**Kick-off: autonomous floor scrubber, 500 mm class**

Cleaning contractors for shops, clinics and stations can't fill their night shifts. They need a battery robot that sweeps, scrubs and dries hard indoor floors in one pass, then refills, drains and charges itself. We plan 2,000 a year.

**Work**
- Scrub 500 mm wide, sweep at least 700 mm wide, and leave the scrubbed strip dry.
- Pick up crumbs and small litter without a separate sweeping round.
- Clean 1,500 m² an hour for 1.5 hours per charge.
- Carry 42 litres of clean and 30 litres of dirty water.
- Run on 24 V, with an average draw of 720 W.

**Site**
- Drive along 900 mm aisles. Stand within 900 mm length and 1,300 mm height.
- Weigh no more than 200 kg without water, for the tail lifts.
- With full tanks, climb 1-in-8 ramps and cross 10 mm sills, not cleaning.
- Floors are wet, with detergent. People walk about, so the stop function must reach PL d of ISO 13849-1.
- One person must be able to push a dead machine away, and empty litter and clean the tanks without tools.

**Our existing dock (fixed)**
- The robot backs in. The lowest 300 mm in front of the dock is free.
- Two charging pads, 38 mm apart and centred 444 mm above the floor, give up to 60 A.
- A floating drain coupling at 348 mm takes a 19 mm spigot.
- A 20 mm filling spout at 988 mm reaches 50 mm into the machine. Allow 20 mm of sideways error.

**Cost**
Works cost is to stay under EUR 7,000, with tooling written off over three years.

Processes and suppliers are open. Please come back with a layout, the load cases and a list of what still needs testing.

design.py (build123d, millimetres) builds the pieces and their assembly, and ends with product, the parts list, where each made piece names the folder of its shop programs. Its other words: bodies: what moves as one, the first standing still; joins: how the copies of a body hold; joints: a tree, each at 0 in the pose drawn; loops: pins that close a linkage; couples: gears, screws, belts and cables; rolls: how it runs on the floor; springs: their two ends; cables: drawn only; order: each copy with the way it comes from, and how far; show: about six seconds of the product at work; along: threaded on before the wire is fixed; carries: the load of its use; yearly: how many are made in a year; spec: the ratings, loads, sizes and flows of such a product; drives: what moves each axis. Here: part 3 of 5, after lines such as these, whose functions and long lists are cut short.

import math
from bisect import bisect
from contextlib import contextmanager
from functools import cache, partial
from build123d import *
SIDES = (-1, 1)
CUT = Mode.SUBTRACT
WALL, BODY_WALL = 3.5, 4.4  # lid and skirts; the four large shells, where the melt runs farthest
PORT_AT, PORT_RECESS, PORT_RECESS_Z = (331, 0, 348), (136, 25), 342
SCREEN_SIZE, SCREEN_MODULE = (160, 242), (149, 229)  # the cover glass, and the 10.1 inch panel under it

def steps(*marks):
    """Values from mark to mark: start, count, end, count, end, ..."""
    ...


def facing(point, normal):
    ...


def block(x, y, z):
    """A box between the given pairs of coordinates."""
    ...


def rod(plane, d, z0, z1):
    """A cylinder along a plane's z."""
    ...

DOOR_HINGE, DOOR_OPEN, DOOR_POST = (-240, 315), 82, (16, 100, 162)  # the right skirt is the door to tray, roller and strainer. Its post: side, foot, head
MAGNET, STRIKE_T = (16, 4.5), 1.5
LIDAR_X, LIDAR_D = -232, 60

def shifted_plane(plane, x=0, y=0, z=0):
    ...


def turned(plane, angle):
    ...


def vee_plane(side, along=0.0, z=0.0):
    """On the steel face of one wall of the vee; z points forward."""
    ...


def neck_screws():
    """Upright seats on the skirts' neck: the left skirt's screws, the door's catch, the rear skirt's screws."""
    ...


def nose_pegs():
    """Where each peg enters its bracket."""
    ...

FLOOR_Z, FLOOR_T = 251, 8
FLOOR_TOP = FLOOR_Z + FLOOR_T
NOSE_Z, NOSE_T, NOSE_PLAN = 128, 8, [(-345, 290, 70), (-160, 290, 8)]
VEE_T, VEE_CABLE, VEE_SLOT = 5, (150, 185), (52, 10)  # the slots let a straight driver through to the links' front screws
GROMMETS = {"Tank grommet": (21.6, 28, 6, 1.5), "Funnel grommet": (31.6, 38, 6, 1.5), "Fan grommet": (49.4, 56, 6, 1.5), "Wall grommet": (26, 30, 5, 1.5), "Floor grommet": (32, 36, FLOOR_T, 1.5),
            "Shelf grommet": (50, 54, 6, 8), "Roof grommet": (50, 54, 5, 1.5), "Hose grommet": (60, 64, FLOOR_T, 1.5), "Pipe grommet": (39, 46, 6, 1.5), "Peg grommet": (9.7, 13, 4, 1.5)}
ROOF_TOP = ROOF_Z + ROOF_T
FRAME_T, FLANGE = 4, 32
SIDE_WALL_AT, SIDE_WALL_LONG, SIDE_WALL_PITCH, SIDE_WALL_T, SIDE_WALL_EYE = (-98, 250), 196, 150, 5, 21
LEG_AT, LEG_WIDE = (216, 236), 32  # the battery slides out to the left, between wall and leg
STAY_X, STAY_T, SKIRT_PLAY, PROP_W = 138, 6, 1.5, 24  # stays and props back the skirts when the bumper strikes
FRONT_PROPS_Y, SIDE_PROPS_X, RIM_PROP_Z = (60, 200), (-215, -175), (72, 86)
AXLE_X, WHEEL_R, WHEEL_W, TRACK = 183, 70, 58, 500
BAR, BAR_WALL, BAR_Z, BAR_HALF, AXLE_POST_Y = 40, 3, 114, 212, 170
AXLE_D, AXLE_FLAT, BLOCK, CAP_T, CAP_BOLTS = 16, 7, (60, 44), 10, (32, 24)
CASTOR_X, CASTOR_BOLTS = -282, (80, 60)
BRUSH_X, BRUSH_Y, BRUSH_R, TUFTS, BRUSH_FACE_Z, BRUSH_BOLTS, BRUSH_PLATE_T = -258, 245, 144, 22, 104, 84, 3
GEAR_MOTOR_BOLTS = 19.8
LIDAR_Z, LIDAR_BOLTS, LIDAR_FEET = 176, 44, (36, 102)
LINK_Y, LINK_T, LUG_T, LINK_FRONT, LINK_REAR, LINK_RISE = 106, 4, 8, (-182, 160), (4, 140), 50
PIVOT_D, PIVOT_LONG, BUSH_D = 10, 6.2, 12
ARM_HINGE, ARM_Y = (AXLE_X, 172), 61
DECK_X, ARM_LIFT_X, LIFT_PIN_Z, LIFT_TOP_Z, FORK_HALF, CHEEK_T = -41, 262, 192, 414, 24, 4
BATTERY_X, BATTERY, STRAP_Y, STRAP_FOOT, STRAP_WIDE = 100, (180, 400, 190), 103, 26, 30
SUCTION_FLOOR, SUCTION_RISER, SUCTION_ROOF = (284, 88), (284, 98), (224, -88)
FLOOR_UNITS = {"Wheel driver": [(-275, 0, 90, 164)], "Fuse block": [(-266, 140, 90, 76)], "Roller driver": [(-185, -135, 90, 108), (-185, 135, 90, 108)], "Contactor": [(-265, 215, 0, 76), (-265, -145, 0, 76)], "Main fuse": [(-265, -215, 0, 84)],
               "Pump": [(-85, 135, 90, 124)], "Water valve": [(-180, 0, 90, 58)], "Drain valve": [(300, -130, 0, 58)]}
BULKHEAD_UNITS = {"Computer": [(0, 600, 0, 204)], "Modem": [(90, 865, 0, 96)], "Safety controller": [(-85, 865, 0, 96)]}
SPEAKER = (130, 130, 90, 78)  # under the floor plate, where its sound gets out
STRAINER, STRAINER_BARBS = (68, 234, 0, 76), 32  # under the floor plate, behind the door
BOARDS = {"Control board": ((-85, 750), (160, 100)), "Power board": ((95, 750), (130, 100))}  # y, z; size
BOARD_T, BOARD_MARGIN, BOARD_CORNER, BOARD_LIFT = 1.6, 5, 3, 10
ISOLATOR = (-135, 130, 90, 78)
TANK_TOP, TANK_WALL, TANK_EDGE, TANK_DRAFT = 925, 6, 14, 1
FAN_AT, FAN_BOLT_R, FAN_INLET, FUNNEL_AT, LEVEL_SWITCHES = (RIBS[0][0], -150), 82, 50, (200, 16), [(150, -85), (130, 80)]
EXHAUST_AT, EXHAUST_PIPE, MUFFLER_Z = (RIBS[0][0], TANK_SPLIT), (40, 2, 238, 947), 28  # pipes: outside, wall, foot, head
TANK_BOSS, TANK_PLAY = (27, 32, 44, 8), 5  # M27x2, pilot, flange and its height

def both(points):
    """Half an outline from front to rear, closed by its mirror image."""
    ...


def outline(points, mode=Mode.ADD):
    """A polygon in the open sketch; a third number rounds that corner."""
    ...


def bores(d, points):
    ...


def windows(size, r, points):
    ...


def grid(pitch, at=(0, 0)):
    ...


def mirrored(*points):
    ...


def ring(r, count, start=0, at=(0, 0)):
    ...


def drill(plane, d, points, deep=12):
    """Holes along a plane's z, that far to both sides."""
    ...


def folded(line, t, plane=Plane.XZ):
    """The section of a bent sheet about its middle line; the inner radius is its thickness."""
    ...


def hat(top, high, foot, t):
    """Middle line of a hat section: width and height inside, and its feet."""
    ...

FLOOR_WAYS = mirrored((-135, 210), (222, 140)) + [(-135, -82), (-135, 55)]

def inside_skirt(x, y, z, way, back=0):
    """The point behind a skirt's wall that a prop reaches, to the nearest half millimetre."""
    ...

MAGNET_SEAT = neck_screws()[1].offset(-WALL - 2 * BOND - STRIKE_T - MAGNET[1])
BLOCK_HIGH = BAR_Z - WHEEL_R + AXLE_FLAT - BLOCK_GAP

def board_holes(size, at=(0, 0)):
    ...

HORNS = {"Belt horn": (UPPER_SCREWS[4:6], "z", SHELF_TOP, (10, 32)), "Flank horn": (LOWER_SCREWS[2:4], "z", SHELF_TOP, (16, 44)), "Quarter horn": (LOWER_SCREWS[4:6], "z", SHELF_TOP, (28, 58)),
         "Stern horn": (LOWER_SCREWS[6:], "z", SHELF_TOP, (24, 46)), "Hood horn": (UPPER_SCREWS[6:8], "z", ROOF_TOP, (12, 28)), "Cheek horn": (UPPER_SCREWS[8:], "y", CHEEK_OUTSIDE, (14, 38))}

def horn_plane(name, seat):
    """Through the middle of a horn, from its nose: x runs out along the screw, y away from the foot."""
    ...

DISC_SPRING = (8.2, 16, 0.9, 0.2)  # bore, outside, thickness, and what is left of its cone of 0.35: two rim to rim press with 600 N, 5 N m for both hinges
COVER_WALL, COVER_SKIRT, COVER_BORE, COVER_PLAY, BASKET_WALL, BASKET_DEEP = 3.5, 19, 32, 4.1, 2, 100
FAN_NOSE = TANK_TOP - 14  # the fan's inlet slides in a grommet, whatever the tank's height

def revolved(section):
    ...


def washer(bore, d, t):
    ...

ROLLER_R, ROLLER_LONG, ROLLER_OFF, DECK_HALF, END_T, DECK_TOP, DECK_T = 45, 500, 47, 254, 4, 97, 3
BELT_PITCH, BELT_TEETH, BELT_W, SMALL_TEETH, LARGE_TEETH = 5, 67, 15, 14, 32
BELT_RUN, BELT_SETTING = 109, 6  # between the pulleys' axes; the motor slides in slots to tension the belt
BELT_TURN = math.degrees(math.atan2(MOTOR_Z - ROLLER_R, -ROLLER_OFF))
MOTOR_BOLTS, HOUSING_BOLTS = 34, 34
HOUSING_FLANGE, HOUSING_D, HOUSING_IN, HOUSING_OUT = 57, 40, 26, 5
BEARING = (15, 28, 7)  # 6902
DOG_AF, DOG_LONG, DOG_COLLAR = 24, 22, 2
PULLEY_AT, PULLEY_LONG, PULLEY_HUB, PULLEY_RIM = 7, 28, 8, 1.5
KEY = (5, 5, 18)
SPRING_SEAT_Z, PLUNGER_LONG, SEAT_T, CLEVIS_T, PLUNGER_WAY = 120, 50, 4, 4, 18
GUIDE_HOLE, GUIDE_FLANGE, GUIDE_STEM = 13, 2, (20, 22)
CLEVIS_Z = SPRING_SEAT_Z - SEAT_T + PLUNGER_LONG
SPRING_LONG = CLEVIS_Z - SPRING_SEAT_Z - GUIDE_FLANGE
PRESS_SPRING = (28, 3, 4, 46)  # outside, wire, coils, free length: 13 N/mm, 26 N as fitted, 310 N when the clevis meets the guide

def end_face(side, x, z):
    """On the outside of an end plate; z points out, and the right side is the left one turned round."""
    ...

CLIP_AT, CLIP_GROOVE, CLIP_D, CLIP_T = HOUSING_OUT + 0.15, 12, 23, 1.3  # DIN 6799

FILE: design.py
def guide_section():
    bore, pilot, flange, (stem, high) = PIVOT_D / 2 + 0.05, GUIDE_HOLE / 2 - 0.15, PRESS_SPRING[0] / 2, GUIDE_STEM
    foot, top = 0.3 - SEAT_T, GUIDE_FLANGE + high
    return [(bore, foot), (pilot, foot), (pilot, 0), (flange, 0), (flange, GUIDE_FLANGE), (stem / 2, GUIDE_FLANGE), (stem / 2, top - 1), (stem / 2 - 1, top), (bore, top)]


def make_plunger_guide():
    return revolved(guide_section())


def make_clevis():
    t, eye = CLEVIS_T, LIFT_PIN_Z - CLEVIS_Z
    y = FORK_HALF + t / 2
    with BuildPart() as clevis:
        extrude(folded([(-y, eye + 10), (-y, t / 2), (y, t / 2), (y, eye + 10)], t, Plane.YZ), amount=18, both=True)
        fillet(clevis.edges().filter_by(Axis.Y).group_by(Axis.Z)[-1], 8)
        drill(Plane.XY, 8.4, [(0, 0)], 5)
        drill(Plane.XZ, 6.3, [(0, eye)], 40)
    return clevis.part


def make_press_spring():
    return washer(PRESS_SPRING[0] - 2 * PRESS_SPRING[1], PRESS_SPRING[0], SPRING_LONG)


HUB_AF, HUB_Z, HUB_SET_Z, HUB_NECK = 19, (52, 97), 87, 14.6
SEAT_WASHER, SEAT_WASHER_Z = (15, 44, 3), 91  # under an E-clip: the spring's upper seat, and the brush's upper stop
HUB_CLIP_Z = SEAT_WASHER_Z + SEAT_WASHER[2]
BRUSH_FLOAT, BRUSH_SEAT_Z = (-10, 4), 75  # the brush slides on the hexagon, and follows floor and wear
BRUSH_SPRING = (27, 1.5, 3, 27)  # outside, wire, coils, free length: 0.9 N/mm, 10 N as fitted


def hub_section():
    (z0, z1), r, neck, z, groove = HUB_Z, HUB_AF / 2, HUB_NECK / 2, HUB_CLIP_Z, CLIP_GROOVE / 2
    return [(3, z0), (r - 0.5, z0), (r + 1.5, z0 + 2), (r + 1.5, SEAT_WASHER_Z), (neck, SEAT_WASHER_Z), (neck, z), (groove, z), (groove, z + CLIP_T + 0.05), (neck, z + CLIP_T + 0.05), (neck, z1 - 0.5), (neck - 0.5, z1),
            (4.4, z1), (4, z1 - 0.4), (4, BRUSH_FACE_Z - 22), (0, BRUSH_FACE_Z - 22), (0, z0 + 25), (2.5, z0 + 25), (2.5, z0 + 20), (3, z0 + 20)]


def make_brush_hub():
    with BuildPart() as hub:
        add(revolved(hub_section()))
        with BuildSketch():
            RegularPolygon(HUB_AF / 2, 6, major_radius=False, rotation=30)
        extrude(amount=BRUSH_FACE_Z, mode=Mode.INTERSECT)
        add(rod(Plane((0, 0, HUB_SET_Z), z_dir=(1, 0, 0)), 4, 0, 12), mode=CUT)
    return hub.part


def make_brush_spring():
    return washer(BRUSH_SPRING[0] - 2 * BRUSH_SPRING[1], BRUSH_SPRING[0], SEAT_WASHER_Z - BRUSH_SEAT_Z)


# ---------------------------------------------------------------- Squeegee
BEAM_REAR, BEAM_FRONT = (362, 760), (314, 1300)  # outer face at the middle, radius
BEAM_HALF, BLADE_HALF, BAND_HALF = 330, 356, 320
BEAM_Z, BEAM_TOP, BEAM_WALL, BEAM_T = 22, 60, 4, 4
BEAM_END_Y, BEAM_END_Z, BEAM_END_T = 318, 8, 2
BLADE_T, BAND_T, BAND_Z, BAND_SPLIT = 3, 1.5, (26, 56), 262
BAND_SCREW_Z = sum(BAND_Z) / 2
FRONT_SCREWS_Y, REAR_SCREWS_Y, NOTCHES_Y = steps(-296, 4, 296), (-304, 304), steps(-280, 7, 280)
STUB_AT, STUB_D, STUB_LEAN, STUB_TURN, STUB_LONG = (338, 22), 32, 33, 112, 46  # it leans to the right and a little ahead
BOX, BOX_T, BOX_FOOT, BOX_SCREW_PITCH = (42, 87, 27.5), 1.5, 20, 114  # the suction box: long, and wide and high inside
BOX_MOUTH, BAND_CLAMP = (26, 76), (28, 38, 2)
KNOB_AT, TRAILER_AT = (332, 100), (378, 170)
CARRIER_T, PAD_T, ARM_T, SWING_X, SWING, GUIDE = 4, 1.5, 4, 240, 5, (286, 38)  # the swing ends where the beam would meet a drive wheel
CARRIER_TOP = BEAM_TOP + CARRIER_T
ARM_Z = CARRIER_TOP + PAD_T
ARM_SPAN, ARM_LIFT = (222, 304), 15  # lifts the blades 40
CENTRING_AT, CENTRING_LONG, CENTRING_SPRING = (284, 88), 38, (11, 1.4, 11, 46)  # outside, wire, coils, free length
EAR_Y = ARM_Y + 1 + ARM_T + CENTRING_LONG


def on_beam(face, y, z=0.0, out=0.0):
    """A plane on the beam's front or rear face, that far out from it."""
    (x, r), sign = face, 1 if face is BEAM_REAR else -1
    way = Vector(math.sqrt(1 - (y / r) ** 2), y / r, 0)
    return facing(Vector(x - r, 0, z) + way * (r + sign * out), way * sign)


def curved_strip(face, out, t, span, heights, holes, d):
    """A strip rolled to the beam's face, from out to out + t."""
    rims = [[on_beam(face, y, heights[0], o).origin for y in (span[0], sum(span) / 2, span[1])] for o in (out, out + t)]
    edges = [Edge.make_three_point_arc(*rim) for rim in rims] + [Edge.make_line(rims[0][k], rims[1][k]) for k in (0, 2)]
    with BuildPart() as strip:
        extrude(Face(Wire(edges)), amount=heights[1] - heights[0], dir=(0, 0, 1))
        for y in holes:
            drill(on_beam(face, y, BAND_SCREW_Z, out), d, [(0, 0)], 6)
    return strip.part


# face, distance out from it, thickness, ends, heights, screw holes and their size
FRONT_WALL = (BEAM_FRONT, -BEAM_WALL, BEAM_WALL, (-BEAM_HALF, BEAM_HALF), (BEAM_Z, BEAM_TOP - BEAM_T), FRONT_SCREWS_Y, 4)
REAR_WALL = (BEAM_REAR, -BEAM_WALL, BEAM_WALL, (-BEAM_HALF, BEAM_HALF), (BEAM_Z, BEAM_TOP - BEAM_T), REAR_SCREWS_Y, 4)
FRONT_BLADE = (BEAM_FRONT, 0, BLADE_T, (-BLADE_HALF, BLADE_HALF), (0, BEAM_TOP - 1), FRONT_SCREWS_Y, 4.5)
REAR_BLADE = (BEAM_REAR, 0, BLADE_T, (-BLADE_HALF, BLADE_HALF), (0, BEAM_TOP - 1), REAR_SCREWS_Y, 4.5)
FRONT_BAND = (BEAM_FRONT, BLADE_T, BAND_T, (-BAND_HALF, BAND_HALF), BAND_Z, FRONT_SCREWS_Y, 4.5)
LONG_BAND = (BEAM_REAR, BLADE_T, BAND_T, (-BAND_HALF, BAND_SPLIT - 3), BAND_Z, REAR_SCREWS_Y[:1], 4.5)
SHORT_BAND = (BEAM_REAR, BLADE_T, BAND_T, (BAND_SPLIT + 3, BAND_HALF), BAND_Z, REAR_SCREWS_Y[1:], 4.5)
NOTCH = (6, 8)  # lets the water in


def make_beam_front_wall():
    return curved_strip(*FRONT_WALL)


def make_beam_rear_wall():
    return curved_strip(*REAR_WALL)


def make_front_blade():
    with BuildPart() as blade:
        add(curved_strip(*FRONT_BLADE))
        with Locations(*(on_beam(BEAM_FRONT, y) for y in NOTCHES_Y)):
            Box(NOTCH[0], 2 * NOTCH[1], 10, mode=CUT)
    return blade.part


def make_rear_blade():
    return curved_strip(*REAR_BLADE)


def make_front_band():
    return curved_strip(*FRONT_BAND)


def make_long_band():
    return curved_strip(*LONG_BAND)


def make_short_band():
    return curved_strip(*SHORT_BAND)


def make_beam_top():
    front, rear = ([tuple(on_beam(face, y).origin)[:2] for y in (-BEAM_HALF, 0, BEAM_HALF)] for face in (BEAM_FRONT, BEAM_REAR))
    with BuildPart() as top:
        with BuildSketch():
            with BuildLine():
                ThreePointArc(*front)
                ThreePointArc(*rear)
                Line(front[0], rear[0])
                Line(front[2], rear[2])
            make_face()
            windows(BOX_MOUTH, 8, [(STUB_AT[0], 0)])
            bores(4, grid((0, BOX_SCREW_PITCH), (STUB_AT[0], 0)))
            bores(9, mirrored(KNOB_AT))
            bores(4, mirrored(*TRAILER_BOLTS))
        extrude(amount=BEAM_T)
    return top.part


def beam_gap(wall):
    """From the front to the rear of the channel at its end: between the blades, or between the walls."""
    (x0, r0), (x1, r1) = BEAM_FRONT, BEAM_REAR
    return round(x0 - r0 + math.sqrt((r0 + wall) ** 2 - BEAM_END_Y**2) + 0.3, 1), round(x1 - r1 + math.sqrt((r1 - wall) ** 2 - (BEAM_END_Y + BEAM_END_T) ** 2) - 0.3, 1)


def make_beam_end():
    """Closes the channel, so that the air is drawn in along the floor."""
    (a, d), (b, c), step, top = beam_gap(0), beam_gap(BEAM_WALL), BEAM_Z - 0.5, BEAM_TOP - BEAM_T
    with BuildPart() as end_:
        with BuildSketch():
            outline([(a, BEAM_END_Z, 2), (d, BEAM_END_Z, 2), (d, step), (c, step), (c, top), (b, top), (b, step), (a, step)])
        extrude(amount=BEAM_END_T)
    return end_.part


TRAILER_BOLTS = [(326, TRAILER_AT[1] - 12), (322, TRAILER_AT[1] + 12)]


def make_castor_ear():
    x, y = TRAILER_AT
    with BuildPart() as ear:
        with BuildSketch():
            outline([(312, y - 22, 4), (345, y - 22, 10), (x + 12, y - 11, 8), (x + 12, y + 11, 8), (345, y + 22, 10), (312, y + 22, 4)])
            bores(8.5, [TRAILER_AT])
            bores(4.5, TRAILER_BOLTS)
        extrude(amount=BEAM_T)
    return ear.part


BOX_SEAT = Plane((STUB_AT[0], 0, BEAM_TOP))
STUB = Plane(Location((*STUB_AT, BEAM_TOP + BOX[2] + BOX_T), (0, 0, STUB_TURN + 180)) * Rot(0, -STUB_LEAN, 0))


def make_suction_box():
    """It is bedded on the beam in sealant."""
    with BuildPart() as box:
        extrude(folded(hat(BOX[1], BOX[2], BOX_FOOT, BOX_T), BOX_T, Plane.YZ), amount=BOX[0] / 2, both=True)
        drill(Plane.XY, 4.5, grid((0, BOX_SCREW_PITCH)), 3)
        drill(Plane.XY.offset(BOX[2]), STUB_D - 3, [(0, STUB_AT[1])], 3)
    return box.part


def make_box_wall():
    half, high = BOX[1] / 2, BOX[2]
    with BuildPart() as wall:
        with BuildSketch():
            outline([(-half, 0), (half, 0), (half, high, BOX_T), (-half, high, BOX_T)])
        extrude(amount=BOX_T)
    return wall.part


def make_band_clamp():
    with BuildPart() as clamp:
        with BuildSketch():
            RectangleRounded(*BAND_CLAMP[:2], 2)
            bores(4.5, [(0, 0)])
        extrude(amount=BAND_CLAMP[2])
    return clamp.part


def make_hose_stub():
    with BuildPart() as stub:
        add(rod(Plane.XY, STUB_D, -STUB_D / 2, STUB_LONG))
        add(rod(Plane.XY, STUB_D - 3, -STUB_D / 2, STUB_LONG), mode=CUT)
        split(bisect_by=Plane(Rot(0, STUB_LEAN, 0)))
    return stub.part


def make_squeegee_carrier():
    t, x = CARRIER_T, CENTRING_AT[0]
    with BuildPart() as carrier:
        with BuildSketch(Plane.YZ.offset(x)):
            add(folded([(-EAR_Y - t / 2, 42), (-EAR_Y - t / 2, t / 2), (EAR_Y + t / 2, t / 2), (EAR_Y + t / 2, 42)], t, Plane.XY))
        extrude(amount=14, both=True)
        with BuildSketch():
            outline(both([(SWING_X - 16, 44, 12), (x - 14, EAR_Y - 18), (x + 24, EAR_Y - 18), (x + 24, KNOB_AT[1] + 18, 4), (KNOB_AT[0] + 14, KNOB_AT[1] + 18, 4)]))
            with Locations(*mirrored((KNOB_AT[0] + 10, KNOB_AT[1]))):
                SlotCenterToCenter(20, 8.5, mode=CUT)  # open, so that the beam breaks away
            windows((BOX[0] + 6, BOX[1] + 2 * BOX_FOOT + 14), 4, [(STUB_AT[0], 0)])
        extrude(amount=t)
        drill(Plane.XY, 8, [(SWING_X, 0), *mirrored(GUIDE)], 6)
        drill(Plane.XZ, 4, [(x, CENTRING_AT[1] - BEAM_TOP)], EAR_Y + 10)
    return carrier.part


def make_wear_pad():
    with BuildPart() as sheet:
        with BuildSketch():
            outline(both([(ARM_SPAN[0] + 3, 40, 10), (ARM_SPAN[1] - 2, 54, 6)]))
            bores(PIVOT_D + 0.3, [(SWING_X, 0), *mirrored(GUIDE)])
        extrude(amount=PAD_T)
    return sheet.part


def make_squeegee_arm():
    t, (x0, x1), (hx, hz) = ARM_T, ARM_SPAN, ARM_HINGE
    y, reach = ARM_Y + 1 + t / 2, math.hypot(GUIDE[0] - SWING_X, GUIDE[1])
    with BuildPart() as arm:
        extrude(folded([(-y, hz + 14), (-y, ARM_Z + t / 2), (y, ARM_Z + t / 2), (y, hz + 14)], t, Plane.YZ), amount=x1)
        with BuildSketch(Plane.XZ):
            outline([(x0, ARM_Z - 1), (x1, ARM_Z - 1), (x1, SPRING_SEAT_Z + 18, 12), (x0, hz + 13, 20), (hx - 13, hz + 13, 12), (hx - 13, hz - 13, 12), (x0 - 10, hz - 13, 6), (x0 - 10, 110, 20), (x0, 92, 20)])
        extrude(amount=y + t, both=True, mode=Mode.INTERSECT)
        drill(Plane.XZ, BUSH_D, [ARM_HINGE], y + t)
        drill(Plane.XZ, 4, [CENTRING_AT], y + t)
        drill(Plane.XY.offset(ARM_Z), PIVOT_D + 0.2, [(SWING_X, 0)], 6)
        drill(Plane.XY.offset(ARM_Z), PLUNGER_WAY, [(ARM_LIFT_X, 0)], 6)
        with BuildSketch(Plane.XY.offset(ARM_Z)):
            for side in SIDES:
                middle = math.degrees(math.atan2(side * GUIDE[1], GUIDE[0] - SWING_X))
                SlotArc(Edge.make_circle(reach, Plane((SWING_X, 0, 0)), middle - SWING + 0.1, middle + SWING - 0.1), PIVOT_D + 0.3)
        extrude(amount=t, mode=CUT)
    return arm.part


def make_spring_seat():
    t = SEAT_T
    with BuildPart() as seat:
        extrude(folded([(-16, -18), (-16, -t / 2), (16, -t / 2), (16, -18)], t), amount=ARM_Y + 1, both=True)
        drill(Plane.XY, GUIDE_HOLE, [(0, 0)], 6)
    return seat.part


def make_centring_spring():
    return washer(CENTRING_SPRING[0] - 2 * CENTRING_SPRING[1], CENTRING_SPRING[0], CENTRING_LONG)


def board(size):
    with BuildPart() as pcb:
        with BuildSketch():
            RectangleRounded(*size, BOARD_CORNER)
            bores(3.2, board_holes(size))
        extrude(amount=BOARD_T)
    return pcb.part


def make_control_board():
    return board(BOARDS["Control board"][1])


def make_power_board():
    return board(BOARDS["Power board"][1])


# ---------------------------------------------------------------- Bought units
HUB_REACH, HUB_CORE, TYRE_T = 90, (100, 40), 10
LEVER_LONG, LEVER_T, LEVER_REST, LEVER_THROW, LEVER_LUG = 85, 4, 20, 30, 4  # the brake's hand release, reached through the rear arch; pulled up, it stays, and the robot can be pushed
CASTOR_R, CASTOR_W, CASTOR_TRAIL, CASTOR_PLATE = 50, 32, 38, (100, 85, 3)
TRAILER_R, TRAILER_W, TRAILER_TRAIL, TRAILER_HIGH = 16, 13, 11, 50
BRUSH_DISC, BRUSH_Z, TUFT_D, TUFT_ROOT = 84, (62, 84), 5.5, (35, 78)
GEAR_MOTOR, GEAR_SHAFT, GEAR_FLAT = (36, 96.5), (8, 20), 3
ROLLER_MOTOR, ROLLER_SHAFT, ROLLER_FLAT = (60, 125), (8, 37), 3.5
ROLLER_SHIFT = END_T / 2  # toward its idler
ACTUATOR_IN, ACTUATOR_EYE, ACTUATOR_PIN, ACTUATOR_OFF = 180, 20, 6.4, 38
ACTUATOR_OUT = LIFT_TOP_Z - LIFT_PIN_Z
ACTUATOR_STROKE, ARM_ACTUATOR_STROKE, ARM_ACTUATOR_IN = 75, 40, 200  # the squeegee's end switches stop it under the skirt's arch, and before its spring is solid
LIDAR_HIGH, FAN, UNIT_FLANGE = 71, (146, 120), 3
LATCH_Y, CATCH_Y = BAND_SPLIT - 23, BAND_SPLIT + 15
STOP_COLLAR, STOP_RISE, STOP_TRAVEL = 11, 39, 5
BELT_BACK, BELT_LAND, TOOTH_DEEP = 1.17, 0.57, 2.16  # HTD 5M
BELT_TOOTH = [(-1.8, 0), (-1.4, 1), (-0.7, 1.9), (0.7, 1.9), (1.4, 1), (1.8, 0)]
LARGE_R, SMALL_R = (teeth * BELT_PITCH / (2 * math.pi) for teeth in (LARGE_TEETH, SMALL_TEETH))
BELT_SLANT = math.asin((LARGE_R - SMALL_R) / BELT_RUN)


def drum(d, z0, z1, at=(0, 0), mode=Mode.ADD):
    add(rod(Plane((*at, 0)), d, z0, z1), mode=mode)


def brick(size, z, at=(0, 0), r=2, mode=Mode.ADD):
    """A rounded box that stands on z."""
    with BuildSketch(Plane.XY.offset(z)) as plan:
        with Locations(at):
            RectangleRounded(*size[:2], r)
    extrude(plan.sketch, amount=size[2], mode=mode)


def hexagon(across_flats, z0, z1, mode=Mode.ADD):
    with BuildSketch(Plane.XY.offset(z0)) as plan:
        RegularPolygon(across_flats / 2, 6, major_radius=False, rotation=30)
    extrude(plan.sketch, amount=z1 - z0, mode=mode)


def make_hub_stator():
    half, collar = WHEEL_W / 2, BAR_HALF + 3 - TRACK / 2
    with BuildPart() as stator:
        drum(AXLE_D - 0.05, -HUB_REACH, half - 6)
        add(block((AXLE_FLAT, AXLE_D), (-AXLE_D, AXLE_D), (-HUB_REACH, collar)), mode=CUT)
        drum(25, collar, 0)
        add(block((-16.5, -12), (-LEVER_LUG / 2, LEVER_LUG / 2), (collar, -half - 0.5)))  # the lever's stop
        drum(HUB_CORE[0], -HUB_CORE[1] / 2, HUB_CORE[1] / 2)
    return stator.part


def make_brake_lever():
    first, last, half = 90 - LEVER_REST - LEVER_THROW, 90 - LEVER_REST, LEVER_LUG / 2 + 0.02
    corner = lambda angle, u, v: tuple(Vector(u, v).rotate(Axis.Z, angle))[:2]
    with BuildPart() as lever:
        with BuildSketch():
            Circle(24)
            with Locations((LEVER_LONG / 2, 0)):
                SlotCenterToCenter(LEVER_LONG, 16)
            Circle(12.55, mode=CUT)
            outline([corner(first, 5, -half), corner(first, 18, -half), corner(last, 18, half), corner(last, 5, half)], CUT)
        extrude(amount=LEVER_T / 2, both=True)
    return lever.part


def make_hub_rotor():
    r, half, (core, wide) = WHEEL_R - TYRE_T, WHEEL_W / 2, HUB_CORE
    return revolved([(12.55, -half), (r, -half), (r, half), (r - 6, half), (r - 9, half - 3), (0, half - 3), (0, half - 5.8), (AXLE_D / 2, half - 5.8), (AXLE_D / 2, wide / 2 + 0.2),
                     (core / 2 + 0.5, wide / 2 + 0.2), (core / 2 + 0.5, -wide / 2 - 0.2), (12.55, -wide / 2 - 0.2)])


def make_hub_tyre():
    half = WHEEL_W / 2
    return revolved([(WHEEL_R - TYRE_T, -half), (WHEEL_R, -half, 7), (WHEEL_R, half, 7), (WHEEL_R - TYRE_T, half)])


def castor_fork(high, r, w, trail, race, t):
    """Hangs under z = 0 and trails toward +x."""
    axle = Plane.XZ.shift_origin((trail, 0, r - high))
    with BuildPart() as fork:
        with BuildSketch(Plane.XZ):
            outline([(-race / 2, -race / 5), (-race / 2, -race / 5 - 2 * t), (trail - r / 8, r - high - r / 3, r / 6), (trail + r / 3, r - high - r / 8, r / 6), (race / 2, -race / 5)])
        extrude(amount=w / 2 + 2 + t, both=True)
        add(block((-high, high), (-w / 2 - 2, w / 2 + 2), (-high, -race / 5 - t)), mode=CUT)
        drum(race, -race / 5, -race / 8 - 0.1)
        add(rod(axle, r / 5, -w / 2 - 3 - t, w / 2 + 3 + t))
        drum(race / 5 + 0.1, -race / 5 - t, 0, mode=CUT)
    return fork.part


def castor_head(race, t):
    """The upper race and the king pin, riveted under the fork."""
    drum(0.9 * race, -race / 8, 0)
    drum(race / 5, -race / 5 - t - 0.1, 0)
    drum(race / 3.5, -race / 5 - 1.6 * t, -race / 5 - t - 0.1)


def castor_wheel(r, w):
    bore, half = r / 10 + 0.05, w / 2
    flank = [(bore, half + 1.8), (r / 4, half + 1.8), (r / 4, half / 2), (0.7 * r, half / 2), (0.74 * r, half), (r, half, w / 6)]
    return revolved(flank + [(x, -z, *rest) for x, z, *rest in flank[::-1]])


def make_castor_plate():
    with BuildPart() as plate:
        brick(CASTOR_PLATE, -CASTOR_PLATE[2], r=7)
        castor_head(64, 2.5)
        drill(Plane.XY, 9, grid(CASTOR_BOLTS), 4)
    return plate.part


def make_castor_fork():
    return castor_fork(NOSE_Z, CASTOR_R, CASTOR_W, CASTOR_TRAIL, 64, 2.5)


def make_castor_wheel():
    return castor_wheel(CASTOR_R, CASTOR_W)


def make_trailer_stem():
    with BuildPart() as stem:
        castor_head(26, 1.5)
        drum(8, 0, 24)
    return stem.part


def make_trailer_fork():
    return castor_fork(TRAILER_HIGH, TRAILER_R, TRAILER_W, TRAILER_TRAIL, 26, 1.5)


def make_trailer_wheel():
    return castor_wheel(TRAILER_R, TRAILER_W)


def motor_shaft(d, long, flat):
    """With its rotor, which lies inside the motor's case."""
    with BuildPart() as shaft:
        drum(d, -12, long)
        drum(d + 8, -30, -12)
        add(block((flat, d), (-d, d), (5, long)), mode=CUT)
    return shaft.part


def motor_face(d, bolts, thread):
    drum(22, 0, 2.5)
    drum(d + 0.1, -12, 3, mode=CUT)
    drum(d + 9, -30.2, -11.8, mode=CUT)
    for at in grid((bolts, bolts)):
        drum(thread, -8, 0, at, CUT)


def make_brush_motor():
    d, long = GEAR_MOTOR
    with BuildPart() as case:
        add(revolved([(0, 0), (d / 2, 0), (d / 2, -39), (d / 2 - 0.3, -39), (d / 2 - 0.3, -long, 2), (0, -long)]))
        motor_face(GEAR_SHAFT[0], GEAR_MOTOR_BOLTS, 3)
    return case.part


def make_brush_motor_shaft():
    return motor_shaft(*GEAR_SHAFT, GEAR_FLAT)


def make_roller_motor():
    d, long = ROLLER_MOTOR
    with BuildPart() as case:
        add(revolved([(0, 0), (d / 2, 0), (d / 2, -12), (d / 2 - 1, -12), (d / 2 - 1, 22 - long), (d / 2, 22 - long), (d / 2, -long, 3), (0, -long)]))
        motor_face(ROLLER_SHAFT[0], MOTOR_BOLTS, 4)
    return case.part


def make_roller_motor_shaft():
    return motor_shaft(*ROLLER_SHAFT, ROLLER_FLAT)


def make_side_brush():
    (z0, z1), r = BRUSH_Z, BRUSH_DISC / 2
    tip = Vector(BRUSH_R - 1, 0, 2.3)
    way = Vector(TUFT_ROOT[0], 0, TUFT_ROOT[1]) - tip
    collar = SEAT_WASHER_Z - BRUSH_FLOAT[1]
    with BuildPart() as brush:
        add(revolved([(3.3, z0), (r - 16, z0), (r - 14, z0 - 3), (r - 8, z0 - 3), (r, z0 + 8), (r, z1, 2), (20, z1), (20, collar), (3.3, collar)]))
        with PolarLocations(0, TUFTS):
            add(rod(Plane(tip, z_dir=way), TUFT_D, 0, way.length))
        hexagon(HUB_AF + 0.2, z0, z1, CUT)
        drum(BRUSH_SPRING[0] + 5, BRUSH_SEAT_Z, collar, mode=CUT)
    return brush.part


def make_roller_brush():
    half, socket = ROLLER_LONG / 2, DECK_HALF + END_T + ROLLER_SHIFT - HOUSING_IN - DOG_COLLAR - DOG_LONG - 0.5
    with BuildPart() as roller:
        with BuildSketch():
            Circle(28)
            with PolarLocations(ROLLER_R - 10, 12, -90 - BELT_TURN):
                Rectangle(20, 7)  # rows of bristles
            Circle(ROLLER_R, mode=Mode.INTERSECT)
        extrude(amount=half, both=True)
        for side in SIDES:
            drum(HOUSING_D + 4, *sorted((side * (socket + DOG_LONG - 0.5), side * half)), mode=CUT)
            hexagon(DOG_AF + 0.2, side * socket, side * half, CUT)
    return roller.part


def pulley(teeth, r, bore, hub, phase):
    with BuildPart() as wheel:
        with BuildSketch(Plane.XY.offset(PULLEY_HUB)):
            Circle(r - BELT_LAND)
            with PolarLocations(r - BELT_LAND, teeth, math.degrees(phase)):
                SlotOverall(2 * TOOTH_DEEP, 3.2, mode=CUT)
        extrude(amount=PULLEY_LONG - PULLEY_HUB)
        if teeth == SMALL_TEETH:  # only this one has flanges, so that the belt slides onto the other
            for z in (PULLEY_HUB, PULLEY_LONG - PULLEY_RIM):
                drum(2 * round(r + 2.5), z, z + PULLEY_RIM)
        drum(hub, 0, PULLEY_HUB)
        drum(bore, 0, PULLEY_LONG, mode=CUT)
        if teeth == LARGE_TEETH:
            add(block((0, bore / 2 + 2.3), (-KEY[0] / 2, KEY[0] / 2), (0, PULLEY_LONG)), mode=CUT)
        add(rod(Plane((0, 0, PULLEY_HUB / 2), z_dir=(-1 if teeth == LARGE_TEETH else 1, 0, 0)), 4, 0, hub), mode=CUT)
    return wheel.part


def make_large_pulley():
    return pulley(LARGE_TEETH, LARGE_R, BEARING[0], 28, math.pi / 2 - BELT_SLANT)


def make_small_pulley():
    return pulley(SMALL_TEETH, SMALL_R, ROLLER_SHAFT[0], 20, math.pi / 2 - BELT_SLANT + BELT_RUN * math.cos(BELT_SLANT) / SMALL_R)


def on_belt(s, out):
    """The point s along the belt's pitch line, clockwise from the large pulley's top, and that far outside it."""
    run, a = BELT_RUN * math.cos(BELT_SLANT), math.pi / 2 - BELT_SLANT
    for x, r, turn in ((0, LARGE_R, 0), (BELT_RUN, SMALL_R, 2 * a), (0, LARGE_R, 2 * math.pi)):
        wrap = min(s / r, turn)
        a, s = a - wrap, s - wrap * r
        if s <= run:
            return x + (r + out) * math.cos(a) + s * math.sin(a), (r + out) * math.sin(a) - s * math.cos(a)
        s -= run


def make_toothed_belt():
    with BuildPart() as belt:
        with BuildSketch():
            Circle(LARGE_R + BELT_BACK)
            with Locations((BELT_RUN, 0)):
                Circle(SMALL_R + BELT_BACK)
            outline(both([on_belt(s, BELT_BACK) for s in (0, BELT_RUN * math.cos(BELT_SLANT))]))
            outline([on_belt((k + 1) * BELT_PITCH + u, -BELT_LAND - deep) for k in range(BELT_TEETH) for u, deep in BELT_TOOTH], CUT)
        extrude(amount=BELT_W / 2, both=True)
    return belt.part


def make_parallel_key():
    with BuildPart() as key:
        with BuildSketch():
            SlotOverall(KEY[2], KEY[0])
        extrude(amount=KEY[1])
    return key.part


def actuator_case(closed):
    """The rear pin lies along y, the rod points to +z, the motor lies at -x."""
    top, r = closed - 17, ACTUATOR_EYE / 2
    with BuildPart() as case:
        brick((ACTUATOR_OFF + 44, 44, 30), 14, (-ACTUATOR_OFF / 2, 0), 21)
        add([block((-r, r), (-r, r), (0, 14)), rod(Plane.XZ, ACTUATOR_EYE, -r, r)])
        drum(33, 44, top)
        drum(36, top - 14, top)
        drum(34, 44, 102, (-ACTUATOR_OFF, 0))
        drum(ACTUATOR_EYE + 0.2, 42, top, mode=CUT)
        drill(Plane.XZ, ACTUATOR_PIN, [(0, 0)])
    return case.part


def actuator_rod(closed):
    with BuildPart() as ram:
        drum(ACTUATOR_EYE, 44 - closed, ACTUATOR_EYE / 2)
        chamfer(ram.edges().group_by(Axis.Z)[-1], 2)
        drill(Plane.XZ, ACTUATOR_PIN, [(0, 0)])
    return ram.part


def make_actuator_case():
    return actuator_case(ACTUATOR_IN)


def make_actuator_rod():
    return actuator_rod(ACTUATOR_IN)


def make_arm_actuator_case():
    return actuator_case(ARM_ACTUATOR_IN)


def make_arm_actuator_rod():
    return actuator_rod(ARM_ACTUATOR_IN)


def make_lidar():
    with BuildPart() as lidar:
        brick((LIDAR_D, LIDAR_D, 40), 0, r=8)
        add(revolved([(0, 40), (LIDAR_D / 2 - 2, 40), (LIDAR_D / 2 - 5, LIDAR_HIGH, 3), (0, LIDAR_HIGH)]))
        brick((8, 30, 12), 10, (LIDAR_D / 2 + 3, 0))
        drill(Plane.XY, 4, grid((LIDAR_BOLTS, LIDAR_BOLTS)), 8)
    return lidar.part


def make_battery():
    with BuildPart() as battery:
        brick(BATTERY, 0, r=6)
        fillet(battery.edges().group_by(Axis.Z)[-1], 2.5)
        for x in (-50, 50):
            brick((46, 28, 36), BATTERY[2] - 70, (x, -BATTERY[1] / 2 - 12))  # power plug and charging plug
        brick((18, 28, 18), BATTERY[2] - 110, (-50, -BATTERY[1] / 2 - 12))  # CAN plug
    return battery.part


def flanged(name, wide):
    """A unit's foot with its two screw holes; returns the room between their heads."""
    pitch = {**FLOOR_UNITS, **BULKHEAD_UNITS, "Isolator": [ISOLATOR], "Speaker": [SPEAKER], "Strainer": [STRAINER]}[name][0][3]
    brick((pitch + 12, wide, UNIT_FLANGE), 0, r=4)
    drill(Plane.XY, 4.5, grid((pitch, 0)), 4)
    return pitch - 14


def finned(name, wide, high):
    """A metal case with cooling fins and a row of plugs on each side."""
    with BuildPart() as case:
        long = flanged(name, wide - 16)
        brick((long, wide - 12, high), 0)
        for y in steps(14 - wide / 2, wide // 12, wide / 2 - 14):
            add(block((-long, long), (y - 2, y + 2), (high - 7, high)), mode=CUT)
        for side in SIDES:
            brick((long - 20, 10, 12), 6, (0, side * (wide / 2 - 4)), 1)
    return case.part


def make_wheel_driver():
    return finned("Wheel driver", 96, 34)


def make_roller_driver():
    return finned("Roller driver", 58, 32)


def make_computer():
    return finned("Computer", 130, 56)


def make_modem():
    return finned("Modem", 66, 26)


def make_safety_controller():
    return finned("Safety controller", 66, 30)


def make_contactor():
    with BuildPart() as case:
        drum(flanged("Contactor", 24) - 4, 0, 60)
        for at in grid((0, 28)):
            drum(8, 60, 74, at)
    return case.part


def make_main_fuse():
    with BuildPart() as holder:
        brick((flanged("Main fuse", 30), 34, 30), 0, r=5)
        for at in grid((48, 0)):
            drum(8, 30, 40, at)
    return holder.part


def make_fuse_block():
    with BuildPart() as holder:
        long = flanged("Fuse block", 30)
        brick((long, 76, 22), 0, r=5)
        brick((long - 6, 30, 14), 22, r=3)  # the cover over the fuses
    return holder.part


def make_pump():
    with BuildPart() as pump:
        long = flanged("Pump", 44)
        add(rod(Plane.YZ.shift_origin((0, 0, 25)), 46, -long / 2, 16))
        brick((42, 50, 54), 0, (long / 2 - 21, 0), 6)
        for at in ((long / 2 - 32, -12), (long / 2 - 12, 12)):
            drum(11, 54, 74, at)
    return pump.part


def make_water_valve():
    with BuildPart() as body:
        brick((flanged("Water valve", 24), 60, 24), 0, r=8)
        brick((28, 28, 42), 24, r=6)
        for at in grid((0, 46)):
            drum(11, 24, 44, at)
    return body.part


VALVE_BALL, VALVE_BARB = PORT_AT[2] - FLOOR_TOP, 44


def make_drain_valve():
    """An angle ball valve over its motor: in from above, out level with the port."""
    ball = Plane.XY.offset(VALVE_BALL)
    with BuildPart() as body:
        brick((flanged("Drain valve", 24), 62, 56), 0, r=8)
        drum(38, 56, VALVE_BALL + 18)
        for plane in (ball, Plane(ball.origin, z_dir=(0, 1, 0))):
            hose_barb(plane, VALVE_BARB)
        drum(22, VALVE_BALL - 10, VALVE_BALL + 11, mode=CUT)
    return body.part


def make_strainer():
    """The bowl hangs under its head, beside the lever of the stop cock; the barbs pass up through the floor plate."""
    with BuildPart() as bowl:
        brick((flanged("Strainer", 24), 40, 24), 0, r=8)
        drum(44, 24, 76)
        fillet(bowl.edges().group_by(Axis.Z)[-1], 6)
        add([rod(Plane((-20, 0, 12), z_dir=(0, -1, 0)), 10, 0, 28), block((-24, -16), (-31, -27), (6, 44))])
        for at in grid((STRAINER_BARBS, 0)):
            drum(11, -FLOOR_T - 20, 0, at)
    return bowl.part


def make_speaker():
    with BuildPart() as case:
        wide = flanged("Speaker", 24)
        brick((wide, wide, 30), 0, r=8)
        add(revolved([(0, 22), (8, 22), (26, 30), (0, 30)]), mode=CUT)
    return case.part


def make_isolator():
    with BuildPart() as switch:
        wide = flanged("Isolator", 30)
        brick((wide, wide, 44), 0, r=8)
        drum(46, 44, 52)
        brick((52, 12, 16), 52, r=5)
    return switch.part


def make_vacuum_fan():
    r, high, nose = FAN[0] / 2, FAN[1], FAN_NOSE - ROOF_TOP
    inlet = FAN_INLET / 2
    with BuildPart() as fan:
        add(revolved([(22, nose), (inlet - 1, nose), (inlet, nose + 3), (inlet, 0), (r, 0), (r, 52, 8), (46, 52), (46, high, 10), (0, high), (0, 20), (22, 20)]))
        with BuildSketch():
            with PolarLocations(FAN_BOLT_R - 8, 3, 60):
                SlotCenterToCenter(16, 16)
            bores(5.5, ring(FAN_BOLT_R, 3, 60))
        extrude(amount=4)
        muffler = Plane((0, 0, MUFFLER_Z), z_dir=(0, 1, 0))
        add(rod(muffler, EXHAUST_PIPE[0], 40, r + 22))
        add(rod(muffler, EXHAUST_PIPE[0] - 6, 0, r + 22), mode=CUT)
    return fan.part


def make_float_cage():
    with BuildPart() as cage:
        add(revolved([(15, 12), (22, 12), (22, 0), (23.5, 0), (23.5, -4), (22.5, -70), (0, -70), (0, -68), (20.5, -68), (20.5, -4), (15, -4)]))
        with Locations(*(Location((0, 0, -36), (0, 0, turn)) for turn in (0, 60, 120))):
            Box(50, 11, 52, mode=CUT)
        with Locations((0, 0, -49.5)):
            Sphere(19)
    return cage.part


def make_level_probe():
    return revolved([(0, -400), (9, -400, 3), (9, -372, 3), (4, -372), (4, -10), (11.2, -8), (11.2, 1.5), (13, 1.5), (13, 8), (6, 8), (6, 24), (0, 24)])


def make_grommet(name):
    """Rubber, a little over the size of its hole; its flange lies on z = 0."""
    bore, hole, t, high = GROMMETS[name]
    r = hole / 2
    return revolved([(bore / 2, -t), (r - 0.5, -t), (r + 0.3, 0.7 - t), (r + 0.3, 0), (r + 2.5, 0), (r + 2.5, high, 0.7), (bore / 2, high, 0.7)])


def make_cover_elbow():
    r = COVER_BORE / 2 + 0.25
    with BuildPart() as elbow:
        with BuildLine(Plane.XZ):
            FilletPolyline((0, 0), (0, 40), (44, 40), radius=22)
        with BuildSketch():
            Circle(r)
            Circle(r - 2, mode=CUT)
        sweep()
    return elbow.part


def make_breather():
    r = COVER_BORE / 2 + 0.25
    return revolved([(2, 0), (r, 0), (r, 14), (r + 5, 14), (r + 5, 20, 3), (2, 20)])


DRAIN_BARB, SUMP_DROP = (20, 15), 16  # outside and bore, for hose of 19 mm

def hose_barb(plane, long):
    """From the middle of a fitting, along the plane's z."""
    add(rod(plane, DRAIN_BARB[0], 0, long))
    add(rod(plane, DRAIN_BARB[1], 0, long), mode=CUT)


def make_port_elbow():
    with BuildPart() as elbow:
        drum(27, -27, 0)
        hose_barb(Plane((0, 0, -15), z_dir=(1, 0, 0)), 44)
        drum(20, -9, 0, mode=CUT)
        drum(DRAIN_BARB[1] + 1, -24, 0, mode=CUT)
    return elbow.part


def make_sump_elbow():
    with BuildPart() as elbow:
        drum(TANK_BOSS[0], -SUMP_DROP - 12, 13)
        hose_barb(Plane((0, 0, -SUMP_DROP), z_dir=(1, 0, 0)), 42)
        drum(20, -SUMP_DROP - 9, 13, mode=CUT)
    return elbow.part


def make_tank_boss():
    bore, pilot, flange, high = TANK_BOSS
    return revolved([(bore / 2, -TANK_WALL), (pilot / 2, -TANK_WALL), (pilot / 2, 0), (flange / 2, 0), (flange / 2, high, 1), (bore / 2, high)])


def make_exhaust_elbow():
    """From the fan's muffler down onto the pipe; it is stretched 5% onto both."""
    r, reach = EXHAUST_PIPE[0] / 2, EXHAUST_AT[1] - FAN_AT[1] - FAN[0] / 2 - 4
    with BuildPart() as elbow:
        with BuildLine(Plane.YZ):
            FilletPolyline((-reach, 0), (0, 0), (0, -42), radius=r + 4)
        with BuildSketch(Plane.XY.offset(-42)):
            Circle(r + 3)
            Circle(r - 1, mode=CUT)
        sweep()
    return elbow.part


def make_touch_screen():
    with BuildPart() as screen:
        brick((*SCREEN_SIZE, 1.5), -1.5, r=6)
        brick((*SCREEN_MODULE, 14), -15.5)
    return screen.part


def make_stop_body():
    with BuildPart() as body:
        drum(29.5, 0, STOP_COLLAR)
        drum(22, -13, 0)
        brick((14, 16, 34), -47)
        drum(16.1, -6, STOP_COLLAR, mode=CUT)
    return body.part


def make_stop_head():
    return revolved([(0, -6 + STOP_TRAVEL), (8, -6 + STOP_TRAVEL), (8, STOP_COLLAR + STOP_TRAVEL), (14, STOP_COLLAR + STOP_TRAVEL), (14, STOP_RISE - 14), (20, STOP_RISE - 12), (20, STOP_RISE - 2, 4), (0, STOP_RISE)])


def make_toggle_latch():
    reach = (on_beam(BEAM_REAR, CATCH_Y).origin - on_beam(BEAM_REAR, LATCH_Y).origin).length
    with BuildPart() as latch:
        brick((34, 14, 5), 0)
        brick((48, 16, 5), 5, (-8, 0), 3)
        with BuildSketch(Plane.XY.offset(3)):
            with Locations((reach / 2, 0)):
                RectangleRounded(reach + 4, 20, 3)
                RectangleRounded(reach, 16, 1, mode=CUT)
        extrude(amount=2.2)
    return latch.part


def make_catch_plate():
    with BuildPart() as catch:
        brick((22, 14, 1.2), 0)
        add(block((-3, -0.9), (-6, 6), (0, 8)))
    return catch.part


def make_door_magnet():
    d, high = MAGNET
    return revolved([(2.25, 0), (d / 2, 0), (d / 2, high), (4.7, high), (2.25, high - 2.45)])


def make_star_knob(d, thread, stud):
    high = 0.65 * d
    with BuildPart() as knob:
        with BuildSketch(Plane.XY.offset(high / 2)) as star:
            Circle(d / 2)
            with PolarLocations(0.56 * d, 7):
                Circle(0.15 * d, mode=CUT)
            fillet(star.vertices(), 0.06 * d)
        extrude(amount=high / 2)
        drum(thread + 6, 0, high / 2)
        drum(thread, -stud, 0)
    return knob.part


# ---------------------------------------------------------------- Standard parts
CAP_HEADS = {3: (5.5, 2.5), 4: (7, 3), 5: (8.5, 4), 6: (10, 5), 8: (13, 6)}  # thread: head, key
NUTS = {"weld nut M6": (6, 11, 5), "weld nut M8": (8, 14, 6.5), "ISO4032 M8": (8, 13, 6.8), "ISO10511 M4": (4, 7, 5), "ISO10511 M6": (6, 10, 7), "ISO10511 M8": (8, 13, 9.2), "ISO4035 M8": (8, 13, 4), "ISO4035 M20x1.5": (20, 30, 10), "panel nut M22x1.5": (22, 26, 6)}  # thread, flats, height


def socket_screw(section, key, top, deep):
    with BuildPart() as screw:
        add(revolved(section))
        hexagon(key, top - deep, top, CUT)
    return screw.part


def make_cap_screw(d, long):
    head, key = CAP_HEADS[d]
    return socket_screw([(0, -long), (d / 2, -long), (d / 2, 0), (head / 2, 0), (head / 2, d), (0, d)], key, d, 0.55 * d)


def make_sunk_screw(long):
    return socket_screw([(0, -long), (2, -long), (2, -2.48), (4.48, 0), (0, 0)], 2.5, 0, 1.7)


def make_button_screw():
    return socket_screw([(0, -10), (2, -10), (2, 0), (3.8, 0), (3.8, 0.3), (3.45, 0.9), (1.6, 2.2), (0, 2.2)], 2.5, 2.2, 1.3)


def make_set_screw():
    return socket_screw([(0, -6), (1.5, -6), (2, -5.5), (2, 0), (0, 0)], 2, 0, 2.3)


def make_shoulder_screw(long, thread):
    r = PIVOT_D / 2 - 0.02
    return socket_screw([(0, -thread), (4, -thread), (4, 0), (r, 0), (r, long), (8, long), (8, long + 7), (0, long + 7)], 5, long + 7, 4.2)


def make_nut(name):
    d, flats, high = NUTS[name]
    with BuildPart() as nut:
        hexagon(flats, 0, 0.74 * high if "10511" in name else high)
        drum(0.93 * flats, 0, high)
        drum(d, 0, high, mode=CUT)
    return nut.part


def make_washer(bore, d, t):
    return washer(bore, d, t)


def make_disc_spring():
    bore, d, t, cone = DISC_SPRING
    return revolved([(d / 2, 0), (d / 2, t), (bore / 2, t + cone), (bore / 2, cone)])


def make_pivot_bush():
    r = PIVOT_D / 2 + 0.02
    return revolved([(r, -1), (9, -1), (9, 0), (BUSH_D / 2 + 0.04, 0), (BUSH_D / 2 + 0.04, 4.4), (BUSH_D / 2 - 0.4, 5), (r, 5)])


def make_insert():
    return revolved([(2, -8), (2.5, -8), (2.5, 0), (2, 0)])


def make_e_clip():
    with BuildPart() as clip:
        with BuildSketch():
            Circle(CLIP_D / 2)
            Circle(CLIP_GROOVE / 2, mode=CUT)
            Rectangle(CLIP_D, 0.85 * CLIP_GROOVE, align=(Align.MIN, Align.CENTER), mode=CUT)
        extrude(amount=CLIP_T)
    return clip.part


def make_rubber_foot():
    return revolved([(0, 0), (5, 0), (4.2, -3), (0, -3)])


# ---------------------------------------------------------------- Where each copy goes, and in which order
PLACES, BODIES, JOINS, ORDER = {}, {"frame": []}, [], []
BENCHES = [(ORDER, "frame")]
ABOVE, BELOW, AHEAD, BEHIND = (0, 0, 1), (0, 0, -1), (-1, 0, 0), (1, 0, 0)
HERE, FLIP = Location(), Rot(180, 0, 0)
HAND = {-1: "left", 1: "right"}


def xyz(v, digits=3):
    return [round(c, digits) + 0.0 for c in v]


def at(x, y, z, way=ABOVE, x_dir=None):
    return Plane(origin=(x, y, z), x_dir=x_dir, z_dir=way)


def flipped(plane):
    return Plane(plane.origin, plane.x_dir, -plane.z_dir)


def spots(plane, points, z=0):
    return [shifted_plane(plane, *point, z) for point in points]


def standing(x, y, z, t):
    """For a plate that stands lengthwise, its middle at y."""
    return at(x, y + t / 2, z, (0, -1, 0), (1, 0, 0))


def copy_of(name, place, body=None):
    PLACES.setdefault(name, []).append(place.location if isinstance(place, Plane) else place)
    BODIES.setdefault(body or BENCHES[-1][1], []).append(f"{name}-{len(PLACES[name])}")
    return f"{name}-{len(PLACES[name])}"


def fit(name, places, way=None, travel=30, body=None, unit=(), **joins):
    """Puts copies in from that way, or else each along its own z. unit: the other parts of a bought unit, as name, body and shift."""
    names, groups = [], {}
    for place in places if isinstance(places, list) else [places]:
        names.append(copy_of(name, place, body))
        where = PLACES[name][-1]
        parts = [copy_of(part, where * shift, part_body or body) for part, part_body, shift in unit]
        groups.setdefault(tuple(xyz(way or Plane(where).z_dir, 4)) if not isinstance(way, list) else str(way), []).extend([names[-1], *parts])
    for key, members in groups.items():
        BENCHES[-1][0].append({"put": members, **({"path": way} if isinstance(way, list) else {"from": list(key), "travel": travel})})
    for how, others in joins.items():
        join(how, names, others)
    return names


def join(how, names, others):
    """Each copy to its own partner, or all to the same ones."""
    JOINS.extend([a, b, how] for a, b in (zip(names, others) if len(names) == len(others) else ((a, b) for a in names for b in others)))


def screws(d, long, seats, body=None, path=None):
    return fit(f"Cap screw M{d}x{long}", seats, path, long + 4, body)


@contextmanager
def aside(group, way, travel=0, body=None):
    """What is fitted in here is built on a bench first, and then put in as one."""
    BENCHES.append(([], body or BENCHES[-1][1]))
    yield
    ORDER.append({"group": group, "steps": BENCHES.pop()[0]})
    BENCHES[-1][0].append({"put": ["@" + group], **({"path": way} if isinstance(way, list) else {"from": xyz(way, 4), "travel": travel})})


def weld_chassis():
    """MIG welded in a jig, then powder coated."""
    floor = fit("Floor plate", Pos(0, 0, FLOOR_Z))
    posts = fit("Axle post", [Pos(AXLE_X, side * AXLE_POST_Y, BAR_Z + BAR) for side in SIDES], BELOW, weld=floor)
    with aside("axle", BELOW, 60):
        bar = fit("Crossbar", standing(AXLE_X, 0, BAR_Z + BAR / 2, 2 * BAR_HALF))
        fit("Arm lug", [standing(AXLE_X, side * (ARM_Y - LUG_T / 2), BAR_Z + BAR, LUG_T) for side in SIDES], ABOVE, weld=bar)
        fit("Axle block", [Pos(AXLE_X, side * (BAR_HALF - BLOCK[1] / 2), BAR_Z - BLOCK_HIGH) * FLIP for side in SIDES], weld=bar)
    join("weld", bar, posts)
    walls = []
    for side in SIDES:
        face = vee_plane(side, 0, NOSE_Z + NOSE_T)
        walls += fit("Vee wall", face.offset(-VEE_T) if side < 0 else Plane(face.origin, -face.x_dir, -face.z_dir), BELOW, weld=floor)
    walls += fit("Link hanger", [standing(LINK_FRONT[0], side * (LINK_Y - LUG_T / 2), NOSE_Z + NOSE_T, LUG_T) for side in SIDES], BELOW, weld=floor)
    fit("Nose plate", Pos(0, 0, NOSE_Z), BELOW, weld=walls)
    fit("Rim prop", [standing(inside_skirt(0, side * y, RIM_PROP_Z[1], AHEAD)[0], side * y, 0, STAY_T) for y in FRONT_PROPS_Y for side in SIDES], BELOW, weld=["Nose plate-1"])
    fit("Door post", Pos(*DOOR_HINGE, DOOR_POST[1]), (0, 1, 0), weld=["Nose plate-1"])
    left, _, rear = neck_screws()
    fit("Skirt bracket", [turned(seat.offset(-WALL - 0.25), 180) for seat in left + rear] + [turned(MAGNET_SEAT, 180)], BELOW, weld=floor)
    fit("Shell bracket", [facing(end.origin, AHEAD) for end in nose_pegs()[:2]], ABOVE, weld=floor)
    fit("Actuator cheek", [standing(x, side * (FORK_HALF + CHEEK_T / 2), FLOOR_TOP, CHEEK_T) for x in (DECK_X, ARM_LIFT_X) for side in SIDES], ABOVE, 180, weld=floor)
    fit("Skirt stay", [at(STAY_X, 0, 0, (side, 0, 0), (0, side, 0)) for side in SIDES], BELOW, weld=floor)
    for name, (x, y) in (("Side wall", SIDE_WALL_AT), ("Shelf leg", LEG_AT)):
        fit(name, [Location((x, side * y, FLOOR_TOP), (0, 0, side * 90)) for side in SIDES], ABOVE, weld=floor)


def fit_horns(name, way, base):
    fit(name, [horn_plane(name, seat)[0] for seat in HORNS[name][0]], way, weld=base)


def fit_peg_grommets(first):
    fit("Peg grommet", [flipped(eye) for eye in nose_pegs()[first:first + 2]], travel=10, press=[f"Shell bracket-{first + k}" for k in (1, 2)])


def fit_chassis_grommets():
    fit("Floor grommet", [Pos(*point, FLOOR_TOP) for point in FLOOR_WAYS], travel=14, press=["Floor plate-1"])
    for name, point in (("Hose grommet", SUCTION_FLOOR), ("Pipe grommet", EXHAUST_AT)):
        fit(name, Pos(*point, FLOOR_TOP), travel=14, press=["Floor plate-1"])
    fit_peg_grommets(0)
    fit("Wall grommet", [flipped(vee_plane(side, *VEE_CABLE)).offset(VEE_T) for side in SIDES], travel=10, press=["Vee wall-1", "Vee wall-2"])


def fit_under_floor():
    for name, (x, y, turn, pitch) in (("Speaker", SPEAKER), ("Strainer", STRAINER)):
        fit_unit(name, at(0, 0, FLOOR_Z, BELOW, BEHIND), x, -y, turn, pitch, 10, FLOOR_Z)


def wheel_plane(side):
    return at(AXLE_X, side * TRACK / 2, WHEEL_R, (0, side, 0), BELOW)


CASTOR = at(CASTOR_X, 0, NOSE_Z, ABOVE, AHEAD)
CASTOR_AXLE = Location((CASTOR_TRAIL, 0, CASTOR_R - NOSE_Z), (90, 0, 0))
TRAILER_AXLE = Location((TRAILER_TRAIL, 0, TRAILER_R - TRAILER_HIGH), (90, 0, 0))


def fit_running_gear():
    for side, hand in HAND.items():
        lever = turned(at(AXLE_X, side * ((TRACK - WHEEL_W - LEVER_T) / 2 - 1), WHEEL_R, (0, -1, 0), BEHIND), LEVER_REST)
        parts = [("Hub rotor", f"{hand} wheel", HERE), ("Hub tyre", f"{hand} wheel", HERE), ("Brake lever", f"{hand} brake lever", wheel_plane(side).location.inverse() * lever.location)]
        fit("Hub stator", wheel_plane(side), BELOW, 150, unit=parts)
    caps = [at(AXLE_X, side * (BAR_HALF - BLOCK[1] / 2), WHEEL_R - AXLE_FLAT, BELOW, BEHIND) for side in SIDES]
    fit("Axle cap", caps)
    screws(8, 20, [seat for cap in caps for seat in spots(cap, grid(CAP_BOLTS), CAP_T)])
    with aside("lidar", AHEAD, 160):
        fit("Lidar bracket", Pos(LIDAR_X, 0, NOSE_Z + NOSE_T))
        fit("Lidar", Pos(LIDAR_X, 0, LIDAR_Z))
        screws(4, 10, spots(at(LIDAR_X, 0, LIDAR_Z - FRAME_T, BELOW, BEHIND), grid((LIDAR_BOLTS, LIDAR_BOLTS))))
    screws(4, 12, spots(at(LIDAR_X, 0, NOSE_Z, BELOW, BEHIND), grid(LIDAR_FEET)))
    fit("Castor plate", CASTOR, BELOW, 60, unit=[("Castor fork", "castor fork", HERE), ("Castor wheel", "castor wheel", CASTOR_AXLE)])
    screws(8, 12, spots(flipped(CASTOR), grid(CASTOR_BOLTS), CASTOR_PLATE[2]))


def fit_side_brush_drive(side):
    turning, down = f"{HAND[side]} brush", lambda z: at(BRUSH_X, side * BRUSH_Y, z, BELOW, BEHIND)
    with aside(turning + " drive", BELOW, 90):
        fit("Brush bracket", down(NOSE_Z))
        fit("Brush motor", down(BRUSH_FACE_Z), ABOVE, unit=[("Brush motor shaft", turning, HERE)])
        screws(3, 8, spots(down(BRUSH_FACE_Z - BRUSH_PLATE_T), grid((GEAR_MOTOR_BOLTS, GEAR_MOTOR_BOLTS))))
        with aside(turning + " hub", BELOW, 30, turning):
            fit("Brush hub", Pos(BRUSH_X, side * BRUSH_Y))
            fit("Seat washer", Pos(BRUSH_X, side * BRUSH_Y, SEAT_WASHER_Z), travel=12)
            fit("E-clip", Pos(BRUSH_X, side * BRUSH_Y, HUB_CLIP_Z), AHEAD, 30)
        fit("Set screw", at(BRUSH_X + GEAR_FLAT + 6, side * BRUSH_Y, HUB_SET_Z, BEHIND), travel=12, body=turning)
    screws(5, 10, spots(down(NOSE_Z - BRUSH_PLATE_T), grid((BRUSH_BOLTS, 0))))


def fit_side_brush(side):
    turning, axis = f"{HAND[side]} brush", lambda z, way=ABOVE: at(BRUSH_X, side * BRUSH_Y, z, way)
    fit("Brush spring", axis(BRUSH_SEAT_Z), BELOW, 50, turning)
    fit("Side brush", Pos(BRUSH_X, side * BRUSH_Y), BELOW, 40, turning + " disc")
    fit("Large washer", axis(HUB_Z[0], BELOW), body=turning)
    screws(6, 20, axis(HUB_Z[0] - 2, BELOW), turning)


ROLLER = {-1: "rear roller", 1: "front roller"}  # by the side of its belt


def fit_spindle(group, plane, shaft, roller, travel):
    """A stub shaft in two bearings; plane lies under the housing's flange."""
    with aside(group, plane.z_dir, travel):
        square = end_face(round(plane.z_dir.Y), 0, 0).x_dir
        fit("Bearing housing", Plane(plane.origin, square, plane.z_dir))
        for seat in (plane.offset(HOUSING_OUT - BEARING[2]), flipped(plane.offset(BEARING[2] - HOUSING_IN))):
            fit("Bearing outer ring", seat, travel=12, unit=[("Bearing inner ring", roller, HERE)])
        fit(shaft, plane, -plane.z_dir, 70, roller)
        fit("E-clip", plane.offset(CLIP_AT), -plane.x_dir, 16, roller)
    screws(4, 10, spots(Plane(plane.origin, square, plane.z_dir), grid((HOUSING_BOLTS, HOUSING_BOLTS)), HOUSING_OUT))
